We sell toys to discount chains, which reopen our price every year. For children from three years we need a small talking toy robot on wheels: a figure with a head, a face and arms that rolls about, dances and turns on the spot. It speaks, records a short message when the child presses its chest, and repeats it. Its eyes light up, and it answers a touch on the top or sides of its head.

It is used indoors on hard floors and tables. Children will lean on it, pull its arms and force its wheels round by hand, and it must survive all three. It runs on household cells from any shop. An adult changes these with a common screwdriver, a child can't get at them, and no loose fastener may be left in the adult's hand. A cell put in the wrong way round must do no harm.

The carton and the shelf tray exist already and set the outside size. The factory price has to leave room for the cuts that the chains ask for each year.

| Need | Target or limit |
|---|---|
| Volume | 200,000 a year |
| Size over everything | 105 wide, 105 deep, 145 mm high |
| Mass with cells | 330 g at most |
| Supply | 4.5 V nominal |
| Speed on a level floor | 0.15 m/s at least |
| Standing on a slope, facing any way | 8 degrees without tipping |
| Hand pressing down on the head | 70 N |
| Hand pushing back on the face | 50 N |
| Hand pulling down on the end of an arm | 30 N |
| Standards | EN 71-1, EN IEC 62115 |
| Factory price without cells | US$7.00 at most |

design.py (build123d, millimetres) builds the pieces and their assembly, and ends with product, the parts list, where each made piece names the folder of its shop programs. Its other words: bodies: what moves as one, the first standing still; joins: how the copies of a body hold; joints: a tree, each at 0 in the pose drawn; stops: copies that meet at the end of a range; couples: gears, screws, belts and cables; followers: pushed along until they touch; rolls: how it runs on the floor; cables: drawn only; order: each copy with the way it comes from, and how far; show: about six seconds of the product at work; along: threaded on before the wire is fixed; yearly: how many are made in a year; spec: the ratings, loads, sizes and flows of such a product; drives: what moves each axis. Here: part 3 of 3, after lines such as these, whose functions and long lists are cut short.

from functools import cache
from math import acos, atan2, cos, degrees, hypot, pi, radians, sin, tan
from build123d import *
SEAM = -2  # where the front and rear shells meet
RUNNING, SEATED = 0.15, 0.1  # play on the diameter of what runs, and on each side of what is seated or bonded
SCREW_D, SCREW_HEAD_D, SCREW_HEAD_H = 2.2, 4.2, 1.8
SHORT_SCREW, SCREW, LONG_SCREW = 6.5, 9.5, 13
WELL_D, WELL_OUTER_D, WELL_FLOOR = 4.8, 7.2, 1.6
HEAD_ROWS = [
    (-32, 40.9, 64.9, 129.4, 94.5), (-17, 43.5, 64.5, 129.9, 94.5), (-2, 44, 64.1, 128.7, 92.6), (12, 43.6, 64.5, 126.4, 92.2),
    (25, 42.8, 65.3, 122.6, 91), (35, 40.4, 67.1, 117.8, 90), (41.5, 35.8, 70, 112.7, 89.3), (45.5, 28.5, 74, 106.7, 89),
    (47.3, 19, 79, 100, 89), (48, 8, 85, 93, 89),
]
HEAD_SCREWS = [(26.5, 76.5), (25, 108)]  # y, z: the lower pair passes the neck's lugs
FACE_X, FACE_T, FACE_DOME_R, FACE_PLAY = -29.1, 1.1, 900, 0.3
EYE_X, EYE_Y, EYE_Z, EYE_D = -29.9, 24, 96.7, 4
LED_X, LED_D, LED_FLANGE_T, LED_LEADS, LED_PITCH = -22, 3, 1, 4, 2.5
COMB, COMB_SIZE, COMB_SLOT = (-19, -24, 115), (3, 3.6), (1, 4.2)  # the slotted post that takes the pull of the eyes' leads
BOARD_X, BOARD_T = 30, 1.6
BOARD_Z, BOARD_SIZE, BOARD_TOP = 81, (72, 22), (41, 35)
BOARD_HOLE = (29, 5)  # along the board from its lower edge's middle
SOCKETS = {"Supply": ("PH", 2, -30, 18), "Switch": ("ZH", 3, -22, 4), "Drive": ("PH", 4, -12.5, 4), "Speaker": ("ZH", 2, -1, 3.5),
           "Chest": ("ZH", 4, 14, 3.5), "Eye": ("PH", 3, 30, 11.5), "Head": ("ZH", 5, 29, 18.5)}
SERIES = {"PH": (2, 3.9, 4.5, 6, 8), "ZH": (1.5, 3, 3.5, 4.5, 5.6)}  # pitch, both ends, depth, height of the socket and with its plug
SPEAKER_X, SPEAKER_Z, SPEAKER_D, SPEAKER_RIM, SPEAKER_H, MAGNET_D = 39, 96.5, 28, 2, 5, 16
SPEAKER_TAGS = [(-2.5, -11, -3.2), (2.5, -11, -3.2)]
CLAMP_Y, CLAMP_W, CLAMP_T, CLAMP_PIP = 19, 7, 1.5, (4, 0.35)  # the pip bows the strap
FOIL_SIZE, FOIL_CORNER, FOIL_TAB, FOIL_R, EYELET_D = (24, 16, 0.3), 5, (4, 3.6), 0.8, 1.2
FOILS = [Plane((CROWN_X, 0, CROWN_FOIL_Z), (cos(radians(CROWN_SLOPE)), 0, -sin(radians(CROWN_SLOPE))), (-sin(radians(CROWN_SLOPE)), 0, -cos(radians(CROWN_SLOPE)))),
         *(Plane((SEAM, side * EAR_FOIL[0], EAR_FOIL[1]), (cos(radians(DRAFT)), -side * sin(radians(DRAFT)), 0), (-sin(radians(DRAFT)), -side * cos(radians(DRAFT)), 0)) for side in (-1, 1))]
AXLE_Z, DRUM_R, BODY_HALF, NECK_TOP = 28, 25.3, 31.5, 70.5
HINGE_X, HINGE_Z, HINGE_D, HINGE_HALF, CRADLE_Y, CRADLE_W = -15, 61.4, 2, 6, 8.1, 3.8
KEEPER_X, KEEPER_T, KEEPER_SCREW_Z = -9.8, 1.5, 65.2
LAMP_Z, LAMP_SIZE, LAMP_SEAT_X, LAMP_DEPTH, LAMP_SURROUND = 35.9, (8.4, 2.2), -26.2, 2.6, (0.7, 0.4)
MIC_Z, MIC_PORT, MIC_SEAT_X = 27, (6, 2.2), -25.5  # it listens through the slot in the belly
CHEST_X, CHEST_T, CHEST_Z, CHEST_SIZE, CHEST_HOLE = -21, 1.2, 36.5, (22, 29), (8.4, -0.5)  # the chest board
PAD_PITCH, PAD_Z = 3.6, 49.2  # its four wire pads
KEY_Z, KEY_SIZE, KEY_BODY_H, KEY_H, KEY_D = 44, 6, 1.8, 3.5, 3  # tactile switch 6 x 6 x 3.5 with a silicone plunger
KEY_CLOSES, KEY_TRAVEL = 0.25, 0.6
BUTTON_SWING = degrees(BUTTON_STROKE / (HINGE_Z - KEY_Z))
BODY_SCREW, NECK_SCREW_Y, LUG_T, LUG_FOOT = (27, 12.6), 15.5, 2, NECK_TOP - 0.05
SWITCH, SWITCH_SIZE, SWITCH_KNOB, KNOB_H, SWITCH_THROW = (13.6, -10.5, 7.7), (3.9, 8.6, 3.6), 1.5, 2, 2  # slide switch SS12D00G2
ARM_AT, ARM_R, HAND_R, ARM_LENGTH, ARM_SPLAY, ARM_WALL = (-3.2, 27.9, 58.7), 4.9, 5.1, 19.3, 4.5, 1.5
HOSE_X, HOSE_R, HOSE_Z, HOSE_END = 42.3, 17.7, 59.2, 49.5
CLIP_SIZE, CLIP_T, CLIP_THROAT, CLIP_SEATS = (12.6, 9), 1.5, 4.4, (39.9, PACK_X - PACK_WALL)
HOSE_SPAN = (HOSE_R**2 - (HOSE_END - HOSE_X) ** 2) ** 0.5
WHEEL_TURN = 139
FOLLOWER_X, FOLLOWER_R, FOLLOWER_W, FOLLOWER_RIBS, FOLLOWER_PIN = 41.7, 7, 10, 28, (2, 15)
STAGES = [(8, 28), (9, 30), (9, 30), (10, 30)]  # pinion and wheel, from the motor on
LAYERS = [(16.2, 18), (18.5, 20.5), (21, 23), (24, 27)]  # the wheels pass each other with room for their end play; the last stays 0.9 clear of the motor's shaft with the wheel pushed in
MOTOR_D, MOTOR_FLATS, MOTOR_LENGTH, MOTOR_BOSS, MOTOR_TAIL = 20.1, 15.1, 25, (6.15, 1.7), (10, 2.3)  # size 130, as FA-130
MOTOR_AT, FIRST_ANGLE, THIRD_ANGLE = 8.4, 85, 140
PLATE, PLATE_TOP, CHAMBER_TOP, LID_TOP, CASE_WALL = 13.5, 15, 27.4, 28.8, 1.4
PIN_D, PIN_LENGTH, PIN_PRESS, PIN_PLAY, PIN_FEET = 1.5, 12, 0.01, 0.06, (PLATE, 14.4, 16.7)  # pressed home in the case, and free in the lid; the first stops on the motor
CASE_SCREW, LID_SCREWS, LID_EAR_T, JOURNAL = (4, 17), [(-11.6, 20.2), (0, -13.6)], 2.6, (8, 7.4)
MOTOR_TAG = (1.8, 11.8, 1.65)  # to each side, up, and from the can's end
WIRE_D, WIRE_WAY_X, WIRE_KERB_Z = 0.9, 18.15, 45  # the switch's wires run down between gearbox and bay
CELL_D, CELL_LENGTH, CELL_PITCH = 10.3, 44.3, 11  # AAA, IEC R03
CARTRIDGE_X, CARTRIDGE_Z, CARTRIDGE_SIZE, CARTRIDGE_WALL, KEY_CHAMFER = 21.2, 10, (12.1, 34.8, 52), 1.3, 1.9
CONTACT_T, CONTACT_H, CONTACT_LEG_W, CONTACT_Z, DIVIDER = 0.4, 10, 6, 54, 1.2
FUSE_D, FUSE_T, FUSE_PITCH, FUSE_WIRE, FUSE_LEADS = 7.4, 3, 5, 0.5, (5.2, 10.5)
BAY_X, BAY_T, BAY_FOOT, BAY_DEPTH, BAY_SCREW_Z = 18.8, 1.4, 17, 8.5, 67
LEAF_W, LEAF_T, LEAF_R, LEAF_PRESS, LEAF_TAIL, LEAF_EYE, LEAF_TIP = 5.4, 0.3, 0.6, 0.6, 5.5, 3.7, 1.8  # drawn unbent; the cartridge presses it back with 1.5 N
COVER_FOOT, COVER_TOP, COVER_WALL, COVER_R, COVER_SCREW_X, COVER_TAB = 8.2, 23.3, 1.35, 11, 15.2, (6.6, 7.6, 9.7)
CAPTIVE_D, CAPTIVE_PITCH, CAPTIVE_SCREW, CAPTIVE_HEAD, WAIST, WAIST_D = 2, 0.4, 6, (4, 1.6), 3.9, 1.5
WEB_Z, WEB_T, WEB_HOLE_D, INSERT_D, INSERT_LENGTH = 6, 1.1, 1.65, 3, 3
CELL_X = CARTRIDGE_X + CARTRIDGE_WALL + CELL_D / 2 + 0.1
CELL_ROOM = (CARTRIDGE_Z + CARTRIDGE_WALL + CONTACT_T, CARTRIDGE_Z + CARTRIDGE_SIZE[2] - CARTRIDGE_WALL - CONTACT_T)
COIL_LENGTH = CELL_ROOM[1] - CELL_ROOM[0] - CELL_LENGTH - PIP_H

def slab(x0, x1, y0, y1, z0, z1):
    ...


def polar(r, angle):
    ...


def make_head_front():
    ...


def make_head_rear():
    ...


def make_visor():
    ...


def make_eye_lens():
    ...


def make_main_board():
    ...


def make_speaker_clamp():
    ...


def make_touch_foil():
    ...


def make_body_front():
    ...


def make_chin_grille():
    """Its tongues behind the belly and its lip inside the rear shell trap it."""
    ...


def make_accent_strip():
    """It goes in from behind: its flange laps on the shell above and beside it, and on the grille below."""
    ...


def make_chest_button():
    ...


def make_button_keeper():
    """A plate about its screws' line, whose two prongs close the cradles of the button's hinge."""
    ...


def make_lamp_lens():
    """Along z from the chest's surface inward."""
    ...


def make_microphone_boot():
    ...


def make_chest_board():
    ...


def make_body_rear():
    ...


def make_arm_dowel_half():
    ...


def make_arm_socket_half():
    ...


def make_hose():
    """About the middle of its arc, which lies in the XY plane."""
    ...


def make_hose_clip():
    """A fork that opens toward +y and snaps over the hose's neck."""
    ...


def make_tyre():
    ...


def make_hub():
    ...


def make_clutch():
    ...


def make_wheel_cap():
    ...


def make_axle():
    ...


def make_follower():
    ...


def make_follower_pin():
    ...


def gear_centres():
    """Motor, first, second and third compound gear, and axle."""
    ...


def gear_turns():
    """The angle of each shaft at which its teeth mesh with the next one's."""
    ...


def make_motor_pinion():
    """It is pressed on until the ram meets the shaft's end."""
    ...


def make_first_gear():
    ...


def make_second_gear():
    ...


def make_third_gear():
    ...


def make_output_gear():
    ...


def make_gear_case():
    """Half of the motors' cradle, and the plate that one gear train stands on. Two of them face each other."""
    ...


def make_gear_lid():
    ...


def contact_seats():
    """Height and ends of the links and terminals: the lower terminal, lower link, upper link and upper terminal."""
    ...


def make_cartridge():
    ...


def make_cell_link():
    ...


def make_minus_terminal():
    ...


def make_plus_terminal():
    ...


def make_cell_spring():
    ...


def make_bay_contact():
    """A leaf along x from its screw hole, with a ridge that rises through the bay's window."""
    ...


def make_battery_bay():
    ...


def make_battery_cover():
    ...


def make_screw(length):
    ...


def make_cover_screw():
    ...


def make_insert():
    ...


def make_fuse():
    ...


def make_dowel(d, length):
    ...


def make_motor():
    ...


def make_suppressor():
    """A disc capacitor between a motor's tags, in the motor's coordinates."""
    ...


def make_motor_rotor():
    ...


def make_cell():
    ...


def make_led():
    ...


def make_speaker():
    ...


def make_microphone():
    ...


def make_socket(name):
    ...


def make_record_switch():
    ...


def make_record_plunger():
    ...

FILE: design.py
def make_power_switch():
    depth, length, height = SWITCH_SIZE
    with BuildPart() as switch:
        Box(depth, length, height, align=(Align.CENTER, Align.CENTER, Align.MIN))
        add([slab(-0.2, 0.2, y - 0.3, y + 0.3, height, height + 3.2) for y in (-2, 0, 2)])
        add([slab(-1.25, 1.25, -(SWITCH_THROW + 3) / 2, (SWITCH_THROW + 3) / 2, 0.4, 2), slab(-0.85, 0.85, -(SWITCH_THROW + SWITCH_KNOB) / 2 - 0.1, (SWITCH_THROW + SWITCH_KNOB) / 2 + 0.1, 0, 1)], mode=Mode.SUBTRACT)
    return switch.part


def make_power_knob():
    with BuildPart() as knob:
        add([slab(-1.2, 1.2, -1.5, 1.5, 0.45, 1.95), slab(-SWITCH_KNOB / 2, SWITCH_KNOB / 2, -SWITCH_KNOB / 2, SWITCH_KNOB / 2, -KNOB_H, 0.45)])
    return knob.part


# Where the copies stand

def toward(origin, way, across=(0, 1, 0)):
    """The place of a piece whose z axis points that way."""
    return Plane(origin, across, way).location


AHEAD, BACK, UP, DOWN, TO_LEFT, TO_RIGHT = (-1, 0, 0), (1, 0, 0), (0, 0, 1), (0, 0, -1), (0, -1, 0), (0, 1, 0)
LEFT, RIGHT = toward((0, 0, AXLE_Z), TO_LEFT, BACK), toward((0, 0, AXLE_Z), TO_RIGHT, AHEAD)
WHEELS = [LEFT * Rot(0, 0, WHEEL_TURN), RIGHT * Rot(0, 0, 180 - WHEEL_TURN)]
ARMS = [Pos(ARM_AT[0], -ARM_AT[1], ARM_AT[2]), Pos(ARM_AT) * Rot(180, 0, 0)]
SHAFTS = [Pos(centre) * Rot(0, 0, turn) for centre, turn in zip(gear_centres(), gear_turns())]
MAIN_BOARD = toward((BOARD_X, 0, BOARD_Z), AHEAD, TO_LEFT)
CHEST_BOARD = toward((CHEST_X + CHEST_T, 0, CHEST_Z), AHEAD, TO_LEFT)
CONTACT_X = CARTRIDGE_X + CARTRIDGE_WALL + CONTACT_H / 2
CONTACTS = [toward((CONTACT_X, (y0 + y1) / 2, z + CONTACT_T * (k > 1)), DOWN if k > 1 else UP, BACK) for k, (z, y0, y1) in enumerate(contact_seats())]
COILS = [CONTACTS[k] * Pos(0, y, CONTACT_T) for k, y in [(3, 0), (1, -CELL_PITCH / 2), (2, CELL_PITCH / 2)]]
FUSE = toward((BAY_X - LEAF_T - FUSE_WIRE / 2, FUSE_LEADS[1] - CELL_PITCH - 1, BAY_SCREW_Z + LEAF_EYE - FUSE_PITCH / 2), BACK, UP)
PLUGS = {name: MAIN_BOARD * Pos(u, v, BOARD_T) for name, (_, _, u, v) in SOCKETS.items()}
PAIR = (-1, 1)

if __name__ == "__main__":
    short_screw, screw, long_screw = (make_screw(length) for length in (SHORT_SCREW, SCREW, LONG_SCREW))
    eye_lens, led, foil, dowel_half, socket_half = make_eye_lens(), make_led(), make_touch_foil(), make_arm_dowel_half(), make_arm_socket_half()
    tyre, hub, clutch, cap, axle = make_tyre(), make_hub(), make_clutch(), make_wheel_cap(), make_axle()
    case, lid, gear_pin = make_gear_case(), make_gear_lid(), make_dowel(PIN_D, PIN_LENGTH)
    motor, rotor, suppressor, pinion, output_gear = make_motor(), make_motor_rotor(), make_suppressor(), make_motor_pinion(), make_output_gear()
    first_gear, second_gear, third_gear = make_first_gear(), make_second_gear(), make_third_gear()
    cell, coil, link, leaf = make_cell(), make_cell_spring(), make_cell_link(), make_bay_contact()
    hose_clip = make_hose_clip()
    assembly = Compound(children=[
        Location() * make_body_rear(),  # Body rear-1
        Location() * make_body_front(),  # Body front-1
        Location() * make_chin_grille(),  # Chin grille-1
        Location() * make_accent_strip(),  # Accent strip-1
        Location() * make_chest_button(),  # Chest button-1
        toward((KEEPER_X, 0, KEEPER_SCREW_Z), BACK, TO_RIGHT) * make_button_keeper(),  # Button keeper-1
        toward((LAMP_SEAT_X - LAMP_DEPTH, 0, LAMP_Z), BACK, TO_RIGHT) * make_lamp_lens(),  # Lamp lens-1
        CHEST_BOARD * make_chest_board(),  # Chest board-1
        toward((CHEST_X, 0, KEY_Z), AHEAD, TO_LEFT) * make_record_switch(),  # Record switch-1
        toward((CHEST_X, 0, KEY_Z), AHEAD, TO_LEFT) * make_record_plunger(),  # Record plunger-1
        toward((CHEST_X, 0, MIC_Z), AHEAD, TO_LEFT) * make_microphone(),  # Microphone-1
        toward((CHEST_X, 0, MIC_Z), AHEAD, TO_LEFT) * make_microphone_boot(),  # Microphone boot-1
        Pos(SWITCH) * make_power_switch(),  # Power switch-1
        Pos(SWITCH) * Pos(0, -SWITCH_THROW / 2, 0) * make_power_knob(),  # Power knob-1
        *[place * dowel_half for place in ARMS],  # Arm dowel half
        *[place * socket_half for place in ARMS],  # Arm socket half
        toward((HOSE_X, 0, HOSE_Z), TO_LEFT, BACK) * make_hose(),  # Hose-1
        *[toward((seat - CLIP_T, 0, HOSE_Z + way * HOSE_SPAN), BACK, TO_RIGHT) * hose_clip for seat, way in zip(CLIP_SEATS, (1, -1))],  # Hose clip
        Location() * make_head_front(),  # Head front-1
        Location() * make_head_rear(),  # Head rear-1
        Location() * make_visor(),  # Visor-1
        *[toward((EYE_X, side * EYE_Y, EYE_Z), BACK, TO_RIGHT) * eye_lens for side in PAIR],  # Eye lens
        *[toward((LED_X + LED_FLANGE_T, side * EYE_Y, EYE_Z), AHEAD, TO_LEFT) * led for side in PAIR],  # Eye LED
        MAIN_BOARD * make_main_board(),  # Main board-1
        PLUGS["Supply"] * make_socket("Supply"),  # Supply plug-1
        PLUGS["Switch"] * make_socket("Switch"),  # Switch plug-1
        PLUGS["Drive"] * make_socket("Drive"),  # Drive plug-1
        PLUGS["Speaker"] * make_socket("Speaker"),  # Speaker plug-1
        PLUGS["Chest"] * make_socket("Chest"),  # Chest plug-1
        PLUGS["Eye"] * make_socket("Eye"),  # Eye plug-1
        PLUGS["Head"] * make_socket("Head"),  # Head plug-1
        toward((SPEAKER_X, 0, SPEAKER_Z), BACK, TO_RIGHT) * make_speaker(),  # Speaker-1
        toward((SPEAKER_X - SPEAKER_H, 0, SPEAKER_Z), AHEAD, TO_LEFT) * make_speaker_clamp(),  # Speaker clamp-1
        *[plane.location * foil for plane in FOILS],  # Touch foil
        *[side * case for side in (LEFT, RIGHT)],  # Gear case
        *[side * lid for side in (LEFT, RIGHT)],  # Gear lid

        *[side * Pos(MOTOR_AT, 0, PLATE) * motor for side in (LEFT, RIGHT)],  # Motor
        *[side * Pos(MOTOR_AT, 0, PLATE) * rotor for side in (LEFT, RIGHT)],  # Motor rotor
        *[side * Pos(MOTOR_AT, 0, PLATE) * suppressor for side in (LEFT, RIGHT)],  # Suppressor
        *[side * SHAFTS[0] * pinion for side in (LEFT, RIGHT)],  # Motor pinion
        *[side * SHAFTS[1] * first_gear for side in (LEFT, RIGHT)],  # First gear
        *[side * SHAFTS[2] * second_gear for side in (LEFT, RIGHT)],  # Second gear
        *[side * SHAFTS[3] * third_gear for side in (LEFT, RIGHT)],  # Third gear
        *[side * SHAFTS[4] * output_gear for side in (LEFT, RIGHT)],  # Output gear
        *[side * shaft * Pos(0, 0, foot) * gear_pin for side in (LEFT, RIGHT) for shaft, foot in zip(SHAFTS[1:], PIN_FEET)],  # Gear pin
        *[side * axle for side in (LEFT, RIGHT)],  # Axle
        *[place * hub for place in WHEELS],  # Hub
        *[place * clutch for place in WHEELS],  # Clutch
        *[place * cap for place in WHEELS],  # Wheel cap
        *[place * tyre for place in WHEELS],  # Tyre
        Location() * make_battery_bay(),  # Battery bay-1
        *[toward((BAY_X - LEAF_T, side * CELL_PITCH, BAY_SCREW_Z), BACK, DOWN) * leaf for side in PAIR],  # Bay contact
        FUSE * make_fuse(),  # Fuse-1
        Location() * make_cartridge(),  # Cartridge-1
        CONTACTS[0] * make_plus_terminal(),  # Plus terminal-1
        *[place * link for place in CONTACTS[1:3]],  # Cell link
        CONTACTS[3] * make_minus_terminal(),  # Minus terminal-1
        *[place * coil for place in COILS],  # Cell spring
        *[toward((CELL_X, side * CELL_PITCH, CELL_ROOM[1] - COIL_LENGTH), DOWN, BACK) * cell for side in PAIR],  # Cell
        Pos(CELL_X, 0, CELL_ROOM[0] + COIL_LENGTH) * cell,  # Cell-3
        Location() * make_battery_cover(),  # Battery cover-1
        toward((FOLLOWER_X, 0, FOLLOWER_R), TO_LEFT, BACK) * make_follower(),  # Follower-1
        toward((FOLLOWER_X, FOLLOWER_PIN[1] / 2 + SEATED, FOLLOWER_R), TO_RIGHT, BACK) * make_follower_pin(),  # Follower pin-1
        *[toward((SEAM + LUG_T + WELL_FLOOR, side * HEAD_SCREWS[0][0], HEAD_SCREWS[0][1]), BACK) * long_screw for side in PAIR],  # Neck screw
        *[toward((SEAM + WELL_FLOOR, side * HEAD_SCREWS[1][0], HEAD_SCREWS[1][1]), BACK) * screw for side in PAIR],  # Shell screw
        *[toward((SEAM + LUG_T, side * NECK_SCREW_Y, HEAD_SCREWS[0][1]), BACK) * screw for side in PAIR],  # Shell screw
        *[toward((SEAM + WELL_FLOOR, side * BODY_SCREW[0], BODY_SCREW[1]), BACK) * screw for side in PAIR],  # Shell screw
        *[side * Pos(*CASE_SCREW, WELL_FLOOR) * short_screw for side in (LEFT, RIGHT)],  # Gearbox screw
        *[side * Pos(u, v, PLATE_TOP + LID_EAR_T) * short_screw for side in (LEFT, RIGHT) for u, v in LID_SCREWS],  # Gearbox screw
        *[MAIN_BOARD * Pos(side * BOARD_HOLE[0], BOARD_HOLE[1], BOARD_T) * short_screw for side in PAIR],  # Board screw
        *[toward((CHEST_X + CHEST_T, side * CHEST_HOLE[0], CHEST_Z + CHEST_HOLE[1]), BACK) * short_screw for side in PAIR],  # Board screw
        *[toward((SPEAKER_X - SPEAKER_H - CLAMP_T, side * CLAMP_Y, SPEAKER_Z), AHEAD) * short_screw for side in PAIR],  # Speaker screw
        *[toward((BAY_X - LEAF_T, side * CELL_PITCH, BAY_SCREW_Z), AHEAD) * short_screw for side in PAIR],  # Bay screw
        *[toward((KEEPER_X + KEEPER_T, side * CRADLE_Y, KEEPER_SCREW_Z), BACK) * short_screw for side in PAIR],  # Keeper screw
        toward((COVER_SCREW_X, 0, COVER_TAB[2]), DOWN) * make_insert(),  # Cover insert-1
        toward((COVER_SCREW_X, 0, WEB_Z), DOWN) * make_cover_screw(),  # Cover screw-1
    ])


def made(name, material, finish, **more):
    return name, {"folder": name.lower().replace(" ", "_"), "material": material, "finish": finish, **more}


def copies(name, *numbers):
    return [f"{name}-{n}" for n in numbers]


def put(names, way=None, travel=30):
    return {"put": names if isinstance(names, list) else [names], **({"from": way, "travel": travel} if way else {})}


def lead(colour, start, leaving, *way):
    """A wire of 28 AWG from its start through the points of its way; the last of these is the direction in which it ends."""
    points = [Vector(p) for p in (start, *way[:-1])]
    headings = [Vector(leaving), *((b - a).normalized() + (c - b).normalized() for a, b, c in zip(points, points[1:], points[2:])), Vector(way[-1])]
    return {"d": WIRE_D, "finish": f"{colour} plastic", "through": [["frame", p, heading.normalized()] for p, heading in zip(points, headings)]}


def plug_pin(name, k):
    """Where wire k leaves that plug."""
    series, ways, _, _ = SOCKETS[name]
    pitch, *_, mated = SERIES[series]
    return (PLUGS[name] * Pos((k - (ways - 1) / 2) * pitch, 0, mated)).position


def motor_tag(side, k):
    return (side * Pos(MOTOR_AT + k * MOTOR_TAG[0], MOTOR_TAG[1], PLATE + MOTOR_TAG[2] - MOTOR_LENGTH)).position


def switch_pin(k):
    return Vector(SWITCH) + (0.2, 2 * k, SWITCH_SIZE[2] + 2.9)


def contact_eye(side):
    return BAY_X - LEAF_T, side * CELL_PITCH, BAY_SCREW_Z + LEAF_EYE


def led_lead(side, k):
    """The end of an eye's outer lead (1), its anode, or of its inner one (-1)."""
    return Vector(LED_X + LED_FLANGE_T + LED_LEADS, side * (EYE_Y + k * LED_PITCH / 2), EYE_Z)


def service_loop(k):
    """The turn that wire k from the body takes through the head, so that the shells can be parted by 70 to plug it."""
    r = 20 - 1.4 * k
    return [Vector(-2, 1.5, z) + polar(r, angle) for z, angle in [(92, 90), (94, 180), (87, 270)]]


def eye_loop(k):
    """The same for wire k of the eyes, which then goes through the comb and round the screw's boss."""
    x, y, z = Vector(COMB) - (0.8 + 1.3 * k, 0, 0)
    turn = [Vector(p) + (-1.3 * k, 0, 0) for p in [(4, -27 - 2 * k, 96), (-2, -12, 101), (0, 13, 104), (-8, 19, 114), (-16, 4, 118)]]
    return [*turn, (x, y + 5, z), (x, y - 3, z), (x + 1, y - 8 - k, z - 6)]


def foil_tag(k):
    return FOILS[k].from_local_coords((FOIL_SIZE[0] / 2 + FOIL_TAB[0] / 2, 0, FOIL_SIZE[2]))


RED, BLACK, GREY, YELLOW = "#d8284c plastic", "#262626 plastic", "#b9b9bb plastic", "#ffd23c plastic"
SIDES = [(1, "left", LEFT, TO_LEFT), (2, "right", RIGHT, TO_RIGHT)]
TRAIN = [("rotor", "Motor pinion"), ("first gear", "First gear"), ("second gear", "Second gear"), ("third gear", "Third gear"), ("wheel", "Output gear")]
MOTOR_NAME, SWITCH_NAME = "DC motor size 130 with knurled shaft, 4.5 V 0.25 A", "slide switch SS12D00G2, 50 V 0.5 A"
KEY_NAME = f"tactile switch 6 x 6 x 3.5 with silicone plunger, 2 N, closes at {KEY_CLOSES} of {KEY_TRAVEL} travel, 12 V 50 mA"
BUTTON_RANGE = [-0.35, BUTTON_SWING]  # from its wings on the shell to its stops on the board

product = {
    "name": "Talking toy robot on two wheels",
    "yearly": 200000,
    "pieces": {
        **dict([
            *(made(name, "ABS", RED) for name in ("Head front", "Head rear", "Body front", "Body rear", "Wheel cap", "Battery cover")),
            *(made(name, "ABS", BLACK) for name in ("Chin grille", "Chest button", "Button keeper", "Hose clip", "Arm dowel half", "Arm socket half", "Gear case", "Gear lid", "Battery bay", "Cartridge")),
            *(made(name, "ABS", GREY) for name in ("Accent strip", "Hub")),
            *(made(name, "acetal (POM)", "white plastic") for _, name in TRAIN),
            made("Clutch", "acetal (POM)", "white plastic", flexible=True), made("Speaker clamp", "ABS", BLACK, flexible=True),
            made("Visor", "PC", "#5c5c5e plastic"),
            made("Eye lens", "PC", YELLOW), made("Lamp lens", "PC", "#fff0b0 plastic"),
            made("Hose", "TPE", "#555557 plastic"), made("Tyre", "TPE", "black rubber"), made("Microphone boot", "silicone", "black rubber"), made("Follower", "acetal (POM)", BLACK),
            *(made(name, "cold-heading steel C10C", "nickel steel") for name in ("Axle", "Follower pin")), made("Touch foil", "copper", "copper"), made("Cell spring", "spring steel", "nickel steel"),
            *(made(name, "brass C260", "nickel") for name in ("Cell link", "Minus terminal", "Plus terminal")), made("Bay contact", "phosphor bronze", "nickel", flexible=True),
            *(made(name, "FR4", "green") for name in ("Main board", "Chest board")),
        ]),
        "Motor": {"bought": MOTOR_NAME, "finish": "zinc steel", "grams": 17},
        "Motor rotor": {"bought": MOTOR_NAME, "finish": "steel", "grams": 0.8},  # its shaft only; the armature's mass is with the can
        "Suppressor": {"bought": "ceramic disc capacitor 100 nF 50 V", "finish": "#c9772e plastic", "grams": 0.1},
        "Record switch": {"bought": KEY_NAME, "finish": "steel", "grams": 0.15},
        "Record plunger": {"bought": KEY_NAME, "finish": BLACK, "grams": 0.02},
        "Power switch": {"bought": SWITCH_NAME, "finish": "steel", "grams": 0.3},
        "Power knob": {"bought": SWITCH_NAME, "finish": BLACK, "grams": 0.03},
        "Speaker": {"bought": "speaker 28 mm, 8 ohm 0.5 W", "finish": "zinc steel", "grams": 6},
        "Microphone": {"bought": "electret microphone 6 x 2.7, 4.5 V 0.5 mA", "finish": "aluminium", "grams": 0.2},
        **{f"{name} plug": {"bought": f"JST {series} socket and plug, {ways} ways, {2 if series == 'PH' else 1} A", "finish": "white plastic", "grams": round(0.05 * SERIES[series][0] * ways, 2)}
           for name, (series, ways, _, _) in SOCKETS.items()},
        "Fuse": {"bought": "resettable fuse (PTC), radial, 30 V 0.9 A", "finish": "#d9b23a plastic", "grams": 0.3},
        "Eye LED": {"bought": "LED 3", "finish": "yellow"},
        "Cell": {"bought": "CELL AAA", "grams": 11.5},
        "Gear pin": {"bought": f"ISO2338 {PIN_D}x{PIN_LENGTH}"},
        "Neck screw": {"bought": f"TAPPING {SCREW_D}x{LONG_SCREW}"},
        "Shell screw": {"bought": f"TAPPING {SCREW_D}x{SCREW}"},
        **{f"{name} screw": {"bought": f"TAPPING {SCREW_D}x{SHORT_SCREW}"} for name in ("Gearbox", "Board", "Speaker", "Bay", "Keeper")},
        "Cover insert": {"bought": f"INSERT M{CAPTIVE_D}x{INSERT_LENGTH}"},
        "Cover screw": {"bought": f"captive pan head screw M{CAPTIVE_D} x {CAPTIVE_SCREW} with waisted shank", "finish": "zinc steel", "material": "steel", "grams": 0.2,
                        "threads": [{"male": True, "d": CAPTIVE_D, "pitch": CAPTIVE_PITCH, "from": [0, 0, -WAIST], "to": [0, 0, -CAPTIVE_SCREW]}]},
    },
    "bodies": {
        "frame": ["Body rear-1"],
        # The hub turns on its axle only while the clutch slips, so it is listed with the axle
        **{f"{side} wheel": [f"{name}-{n}" for name in ("Axle", "Output gear", "Clutch", "Hub", "Tyre", "Wheel cap")] for n, side, _, _ in SIDES},
        **{f"{side} rotor": [f"Motor rotor-{n}", f"Motor pinion-{n}"] for n, side, _, _ in SIDES},
        **{f"{side} {body}": [f"{name}-{n}"] for n, side, _, _ in SIDES for body, name in TRAIN[1:4]},
        "follower": ["Follower-1"],
        "button": ["Chest button-1"],
        "key": ["Record plunger-1"],
        "knob": ["Power knob-1"],
    },
    # Trapped, with no join: gearbox and arms between the body's shells, eye lenses, hubs, the keyed tyres, speaker and cartridge.
    "joins": [
        ["Visor-1", "Head front-1", "snap"], ["Chin grille-1", "Body front-1", "glue"], ["Accent strip-1", "Body front-1", "glue"], ["Lamp lens-1", "Body front-1", "glue"],
        ["Hose-1", "Head rear-1", "snap"], ["Hose-1", "Body rear-1", "snap"], ["Power switch-1", "Body rear-1", "glue"], ["Follower pin-1", "Battery cover-1", "press"],
        *([name, "Hose-1", "snap"] for name in copies("Hose clip", 1, 2)), ["Cover insert-1", "Body rear-1", "press"], ["Fuse-1", "Bay contact-1", "solder"],
        *([name, f"Gear case-{n}", "press"] for n in (1, 2) for name in copies("Gear pin", 3 * n - 2, 3 * n - 1, 3 * n)),
        ["Record switch-1", "Chest board-1", "solder"], ["Microphone-1", "Chest board-1", "solder"], ["Microphone boot-1", "Microphone-1", "press"],
        *([f"{name} plug-1", "Main board-1", "solder"] for name in PLUGS),
        *([name, "Head front-1", "glue"] for name in copies("Eye LED", 1, 2)),
        *([name, "Head rear-1", "glue"] for name in copies("Touch foil", 1, 2, 3)),
        *([name, "Cartridge-1", "press"] for name in ("Minus terminal-1", "Plus terminal-1", "Cell link-1", "Cell link-2")),
        ["Cell spring-1", "Minus terminal-1", "solder"], ["Cell spring-2", "Cell link-1", "solder"], ["Cell spring-3", "Cell link-2", "solder"],
        *([f"{a}-{n}", f"{b}-{n}", how] for n in (1, 2) for a, b, how in [
            ("Arm dowel half", "Arm socket half", "glue"), ("Motor pinion", "Motor rotor", "press"), ("Output gear", "Axle", "press"), ("Clutch", "Axle", "press"),
            ("Wheel cap", "Hub", "glue"), ("Suppressor", "Motor", "solder")]),
    ],
    "joints": [
        *({"name": f"{side} {body}", "type": "hinge", "on": "frame", "moves": f"{side} {body}", "at": (place * shaft * Pos(0, 0, LAYERS[1][1])).position, "axis": TO_LEFT}
          for _, side, place, _ in SIDES for (body, _), shaft in zip(TRAIN, SHAFTS)),
        {"name": "follower", "type": "hinge", "on": "frame", "moves": "follower", "at": [FOLLOWER_X, 0, FOLLOWER_R], "axis": TO_LEFT},
        {"name": "record button", "type": "hinge", "on": "frame", "moves": "button", "at": [HINGE_X, 0, HINGE_Z], "axis": TO_LEFT, "range": BUTTON_RANGE},
        {"name": "record switch", "type": "slide", "on": "frame", "moves": "key", "at": [CHEST_X - KEY_H, 0, KEY_Z], "axis": BACK, "range": [0, KEY_TRAVEL]},
        {"name": "power switch", "type": "slide", "on": "frame", "moves": "knob", "at": SWITCH, "axis": TO_RIGHT, "range": [0, SWITCH_THROW]},
    ],
    "stops": [
        {"joint": "record button", "at": BUTTON_SWING, "between": ["Chest button-1", "Chest board-1"]},
        {"joint": "record switch", "at": KEY_TRAVEL, "between": ["Record plunger-1", "Record switch-1"]},
        *({"joint": "power switch", "at": end, "between": ["Power knob-1", "Power switch-1"]} for end in (0, SWITCH_THROW)),
    ],
    "followers": [{"joint": "record switch", "between": ["Record plunger-1", "Chest button-1"], "toward": -1}],
    "couples": [
        {"follows": f"{side} {fast}", "drive": f"{side} {slow}", "ratio": -wheel / pinion, "between": [f"{small}-{n}", f"{large}-{n}"]}
        for n, side, _, _ in SIDES for (fast, small), (slow, large), (pinion, wheel) in reversed(list(zip(TRAIN, TRAIN[1:], STAGES)))
    ],
    # 8,200 rpm and 0.6 mN m at the motor, through 117:1 at 65 %. The clutch sets the peak, at half of the motor's stall.
    # The follower lifts at 1.7 m/s2, so the controller ramps the bridges' duty over 0.4 s between rest and full speed: 0.5 m/s2.
    "drives": [{"joint": f"{side} wheel", "by": [f"Motor-{n}", f"Motor rotor-{n}"], "rated": 0.045, "peak": 0.075, "speed": 420} for n, side, _, _ in SIDES],
    "rolls": {"along": AHEAD, "wheels": [["left wheel", "Tyre-1"], ["right wheel", "Tyre-2"], ["follower", "Follower-1"]]},
    # Rails. VBAT: three AAA cells, 4.5 V; 0.7 A while it drives and talks, 1 A for the seconds that both clutches slip, 1.2 A at most.
    #   Plus contact, resettable fuse of 0.9 A right on it, supply plug 1, two MOSFETs of 4 A (against reversed cells, and as the load switch); back by supply plug 2 to the minus contact.
    #   The slide switch is the stop: on switch plug 1 and 2 it passes the gates' 40 uA, and when it opens the load switch cuts both drives and all else.
    #   +3V3: regulator on the main board, 60 mA, for controller, flash, microphone amplifier, touch chip, chest board and eyes.
    # Right and left motor: the two bridges of a DRV8847 on VBAT (from 2.7 V; 1 A and two PWM lines each), drive plug 1, 2 and 3, 4. They have no brake or encoder.
    # Chest lamp and record switch: controller pins, chest plug 1 and 2, with ground on 3. Microphone: amplifier of 40 dB, chest plug 4.
    # Right and left eye: controller pins, eye plug 1 and 3, with ground on 2.
    # Speaker: amplifier on VBAT, speaker plug 1 and 2. Right ear, crown and left ear foils: touch chip, head plug 1, 3 and 5, with grounded pins between.
    # Each set of leads is soldered to its part on the bench, and goes in with it.
    "cables": [
        lead("red", plug_pin("Supply", 0), AHEAD, (10, 28.5, 96), *service_loop(0), (9, -12, 77), (12.5, -7.5, 67.5), (FUSE * Pos(-FUSE_PITCH / 2, FUSE_LEADS[0] - 0.5, -FUSE_WIRE / 2)).position, BACK),
        lead("black", plug_pin("Supply", 1), AHEAD, (10.5, 26.5, 96), *service_loop(1), (8, -7, 81), (11.5, 8, 73), contact_eye(1), BACK),
        *(lead("orange", plug_pin("Switch", k), AHEAD, (11, 21.5 - 1.5 * k, 88), *service_loop(2 + k), (7.5, -13 + 1.3 * k, 72), (13, -12.5 + 1.3 * k, 58), (17.7, y, WIRE_KERB_Z + 3), (17.9, y, WIRE_KERB_Z - 3),
               (WIRE_WAY_X, y, 33), (WIRE_WAY_X, y, 21), (16.8, -12.5 + 2 * k, 16.6), switch_pin(k - 1), (-2, 0, -1)) for k in (0, 1) for y in [SWITCH[1] - 1 + (k - 0.5) * WIRE_D]),
        *(lead(colour, plug_pin("Drive", k), AHEAD, *service_loop(4 + k), (4, -9.5 + 1.5 * k, 70), (-4 - k, -8 + 1.5 * k, 55), (-8.8 - 1.5 * k, -7.6, 46),
               motor_tag(RIGHT, 2 * k - 1), (0.4 - 0.4 * k, -0.3, -1)) for k, colour in enumerate(("blue", "white"))),
        *(lead(colour, plug_pin("Drive", 2 + k), AHEAD, *service_loop(6 + k), (7 + 1.5 * k, -5 + k, 70), (8.8 + 1.5 * k, 5, 55), (8.8 + 1.5 * k, 7.6, 46),
               motor_tag(LEFT, 2 * k - 1), (0.4 * k - 0.4, 0.3, -1)) for k, colour in enumerate(("blue", "white"))),
        *(lead(colour, plug_pin("Chest", k), AHEAD, (13, -10 - 1.5 * k, 93), (11, -5 - 1.5 * k, 111), (1, 1 - 1.5 * k, 117), (-7, 4 - 1.5 * k, 104), (-4, 4 - 1.5 * k, 84), (-2.5, 3 - 2 * k, 66), (-9, y, 54),
               (CHEST_X + CHEST_T, y, PAD_Z), AHEAD) for k, colour in enumerate(("yellow", "green", "black", "white")) for y in [(1.5 - k) * PAD_PITCH]),
        *(lead(colour, plug_pin("Speaker", k), AHEAD, (18.5, u / 2 + 0.5, 81), (23.5, u, 77.5), (31.5, u, 79.5), (SPEAKER_X + depth + 0.5, u, SPEAKER_Z + v - 1), UP)
          for k, (colour, (u, v, depth)) in enumerate(zip(("red", "black"), SPEAKER_TAGS[::-1]))),
        lead("yellow", plug_pin("Head", 0), AHEAD, (17, -18, 100.5), (16.5, 10, 102), (14, 30, 101), foil_tag(2), TO_RIGHT),
        lead("yellow", plug_pin("Head", 2), AHEAD, (15, -22, 101.5), (15, -10, 113), foil_tag(0), UP),
        lead("yellow", plug_pin("Head", 4), AHEAD, (15, -34, 97), foil_tag(1), TO_LEFT),
        lead("white", plug_pin("Eye", 0), AHEAD, *eye_loop(0), (-13, -28, 102), (-12, -12, 101), (-11, 19, 99.5), led_lead(1, 1), AHEAD),
        *(lead(colour, plug_pin("Eye", 1 + k), AHEAD, *eye_loop(1 + k), (-12.5, -28.5 - 2 * k, 100), led_lead(-1, 2 * k - 1), AHEAD) for k, colour in enumerate(("black", "white"))),
        lead("black", led_lead(-1, -1) + (-2, 0, 0.25), UP, (-19, -14, 104), (-19, 14, 104), led_lead(1, -1) + (-2, 0, 0.25), DOWN),
    ],
    "order": [
        put("Body rear-1"),
        put("Cover insert-1", DOWN, 15), put(["Power switch-1", "Power knob-1"], DOWN, 15),
        {"group": "fused contact", "steps": [put("Bay contact-1"), put("Fuse-1", AHEAD, 10)]},
        put("Battery bay-1", AHEAD, 40), put("@fused contact", AHEAD), put("Bay contact-2", AHEAD), put(copies("Bay screw", 1, 2), AHEAD),
        *({"group": f"{side} motor", "steps": [put([f"Motor-{n}", f"Motor rotor-{n}"]), put(f"Motor pinion-{n}", out, 10), put(f"Suppressor-{n}", UP, 10)]} for n, side, _, out in SIDES),
        *({"group": f"{side} output", "steps": [put(f"Axle-{n}"), put(f"Output gear-{n}", -Vector(out))]} for n, side, _, out in SIDES),
        {"group": "gearbox", "steps": [
            put("Gear case-1"), put("@left motor", TO_RIGHT, 40), put("@right motor", TO_RIGHT, 40), put("Gear case-2", TO_RIGHT),
            *(step for n, side, _, out in SIDES for step in [
                put(f"Gearbox screw-{n}", out), put(copies("Gear pin", 3 * n - 2, 3 * n - 1, 3 * n), out), *(put(f"{name}-{n}", out) for _, name in TRAIN[1:4]),
                put(f"@{side} output", out), put(f"Gear lid-{n}", out, 40), put(copies("Gearbox screw", 2 * n + 1, 2 * n + 2), out)])]},
        put("@gearbox", AHEAD, 50),
        *({"group": f"{side} arm", "steps": [put(f"Arm socket half-{n}"), put(f"Arm dowel half-{n}", UP if n == 1 else DOWN, 10)]} for n, side, _, _ in SIDES),
        put("@left arm", AHEAD), put("@right arm", AHEAD),
        {"group": "chest circuit", "steps": [put("Chest board-1"), put(["Record switch-1", "Record plunger-1"], AHEAD), put("Microphone-1", AHEAD), put("Microphone boot-1", AHEAD)]},
        {"group": "chest", "steps": [
            put("Body front-1"), put("Accent strip-1", BACK), put("Chin grille-1", DOWN), put("Lamp lens-1", BACK),
            put("Chest button-1", BACK), put("Button keeper-1", BACK), put(copies("Keeper screw", 1, 2), BACK),
            put("@chest circuit", BACK), put(copies("Board screw", 3, 4), BACK)]},
        put("@chest", AHEAD, 50), put(copies("Shell screw", 3, 4, 5, 6), BACK, 60),
        {"group": "main circuit", "steps": [put("Main board-1"), put([f"{name} plug-1" for name in PLUGS], AHEAD)]},
        {"group": "face", "steps": [put("Head front-1"), put(copies("Eye lens", 1, 2), AHEAD), put("Visor-1", AHEAD), put(copies("Eye LED", 1, 2), BACK)]},
        {"group": "back of head", "steps": [
            put("Head rear-1"), *({"put": [f"Touch foil-{k + 1}"], "path": [plane.z_dir * 3, (-50, 0, 0)]} for k, plane in enumerate(FOILS)),
            put("Hose-1", BACK), put("Hose clip-1", DOWN, 15), put("Speaker-1", AHEAD, 60), put("Speaker clamp-1", AHEAD, 60), put(copies("Speaker screw", 1, 2), AHEAD, 60),
            put("@main circuit", AHEAD, 60), put(copies("Board screw", 1, 2), AHEAD, 60)]},
        put("@face", AHEAD, 50), put("@back of head", BACK, 70), put(copies("Neck screw", 1, 2) + copies("Shell screw", 1, 2), BACK, 60),
        put("Hose clip-2", DOWN, 50),
        *({"group": f"{side} rim", "steps": [put(f"Hub-{n}"), put(f"Tyre-{n}", out)]} for n, side, _, out in SIDES),
        *(put(name, out) for n, side, _, out in SIDES for name in (f"@{side} rim", f"Clutch-{n}", f"Wheel cap-{n}")),
        # The springs are soldered on before their plates go into the plastic.
        *({"group": f"sprung plate {k + 1}", "steps": [put(plate), put(f"Cell spring-{k + 1}", way, 10)]}
          for k, (plate, way) in enumerate([("Minus terminal-1", DOWN), ("Cell link-1", UP), ("Cell link-2", DOWN)])),
        {"group": "cartridge", "steps": [
            put("Cartridge-1"), put("@sprung plate 1", AHEAD), put("Plus terminal-1", AHEAD), put("@sprung plate 2", BACK), put("@sprung plate 3", BACK), put(copies("Cell", 1, 2, 3), BACK)]},
        put("@cartridge", DOWN, 70),
        {"group": "cover", "steps": [put("Battery cover-1"), put("Follower-1", DOWN), put("Follower pin-1", TO_RIGHT)]},
        put("@cover", BACK, 40), put("Cover screw-1", DOWN),
    ],
    "show": [
        {"move": {"record button": BUTTON_SWING}, "seconds": 0.3}, {"move": {"record button": 0}, "seconds": 0.3}, {"light": True, "seconds": 0.6},
        {"move": {"roll": 220}, "seconds": 1.6}, *({"move": {"roll": step}, "seconds": 0.5} for step in (195, 220, 195, 220)), {"move": {"roll": 0}, "seconds": 1.6},
    ],
    "spec": {"size": [95, 95, 130], "grams": 300, "volts": 4.5, "loads": [  # a child's hand
        {"on": "Arm dowel half-1", "newtons": 30, "way": DOWN, "at": [ARM_AT[0] - ARM_LENGTH, -ARM_AT[1] - 1.5, ARM_AT[2] + HAND_R]},
        {"on": "Head rear-1", "newtons": 70, "way": DOWN, "at": [SEAM, 0, HEAD_ROWS[2][3]]},
        {"on": "Visor-1", "newtons": 50, "way": BACK, "at": [FACE_X - 1, 0, EYE_Z]}]},
}
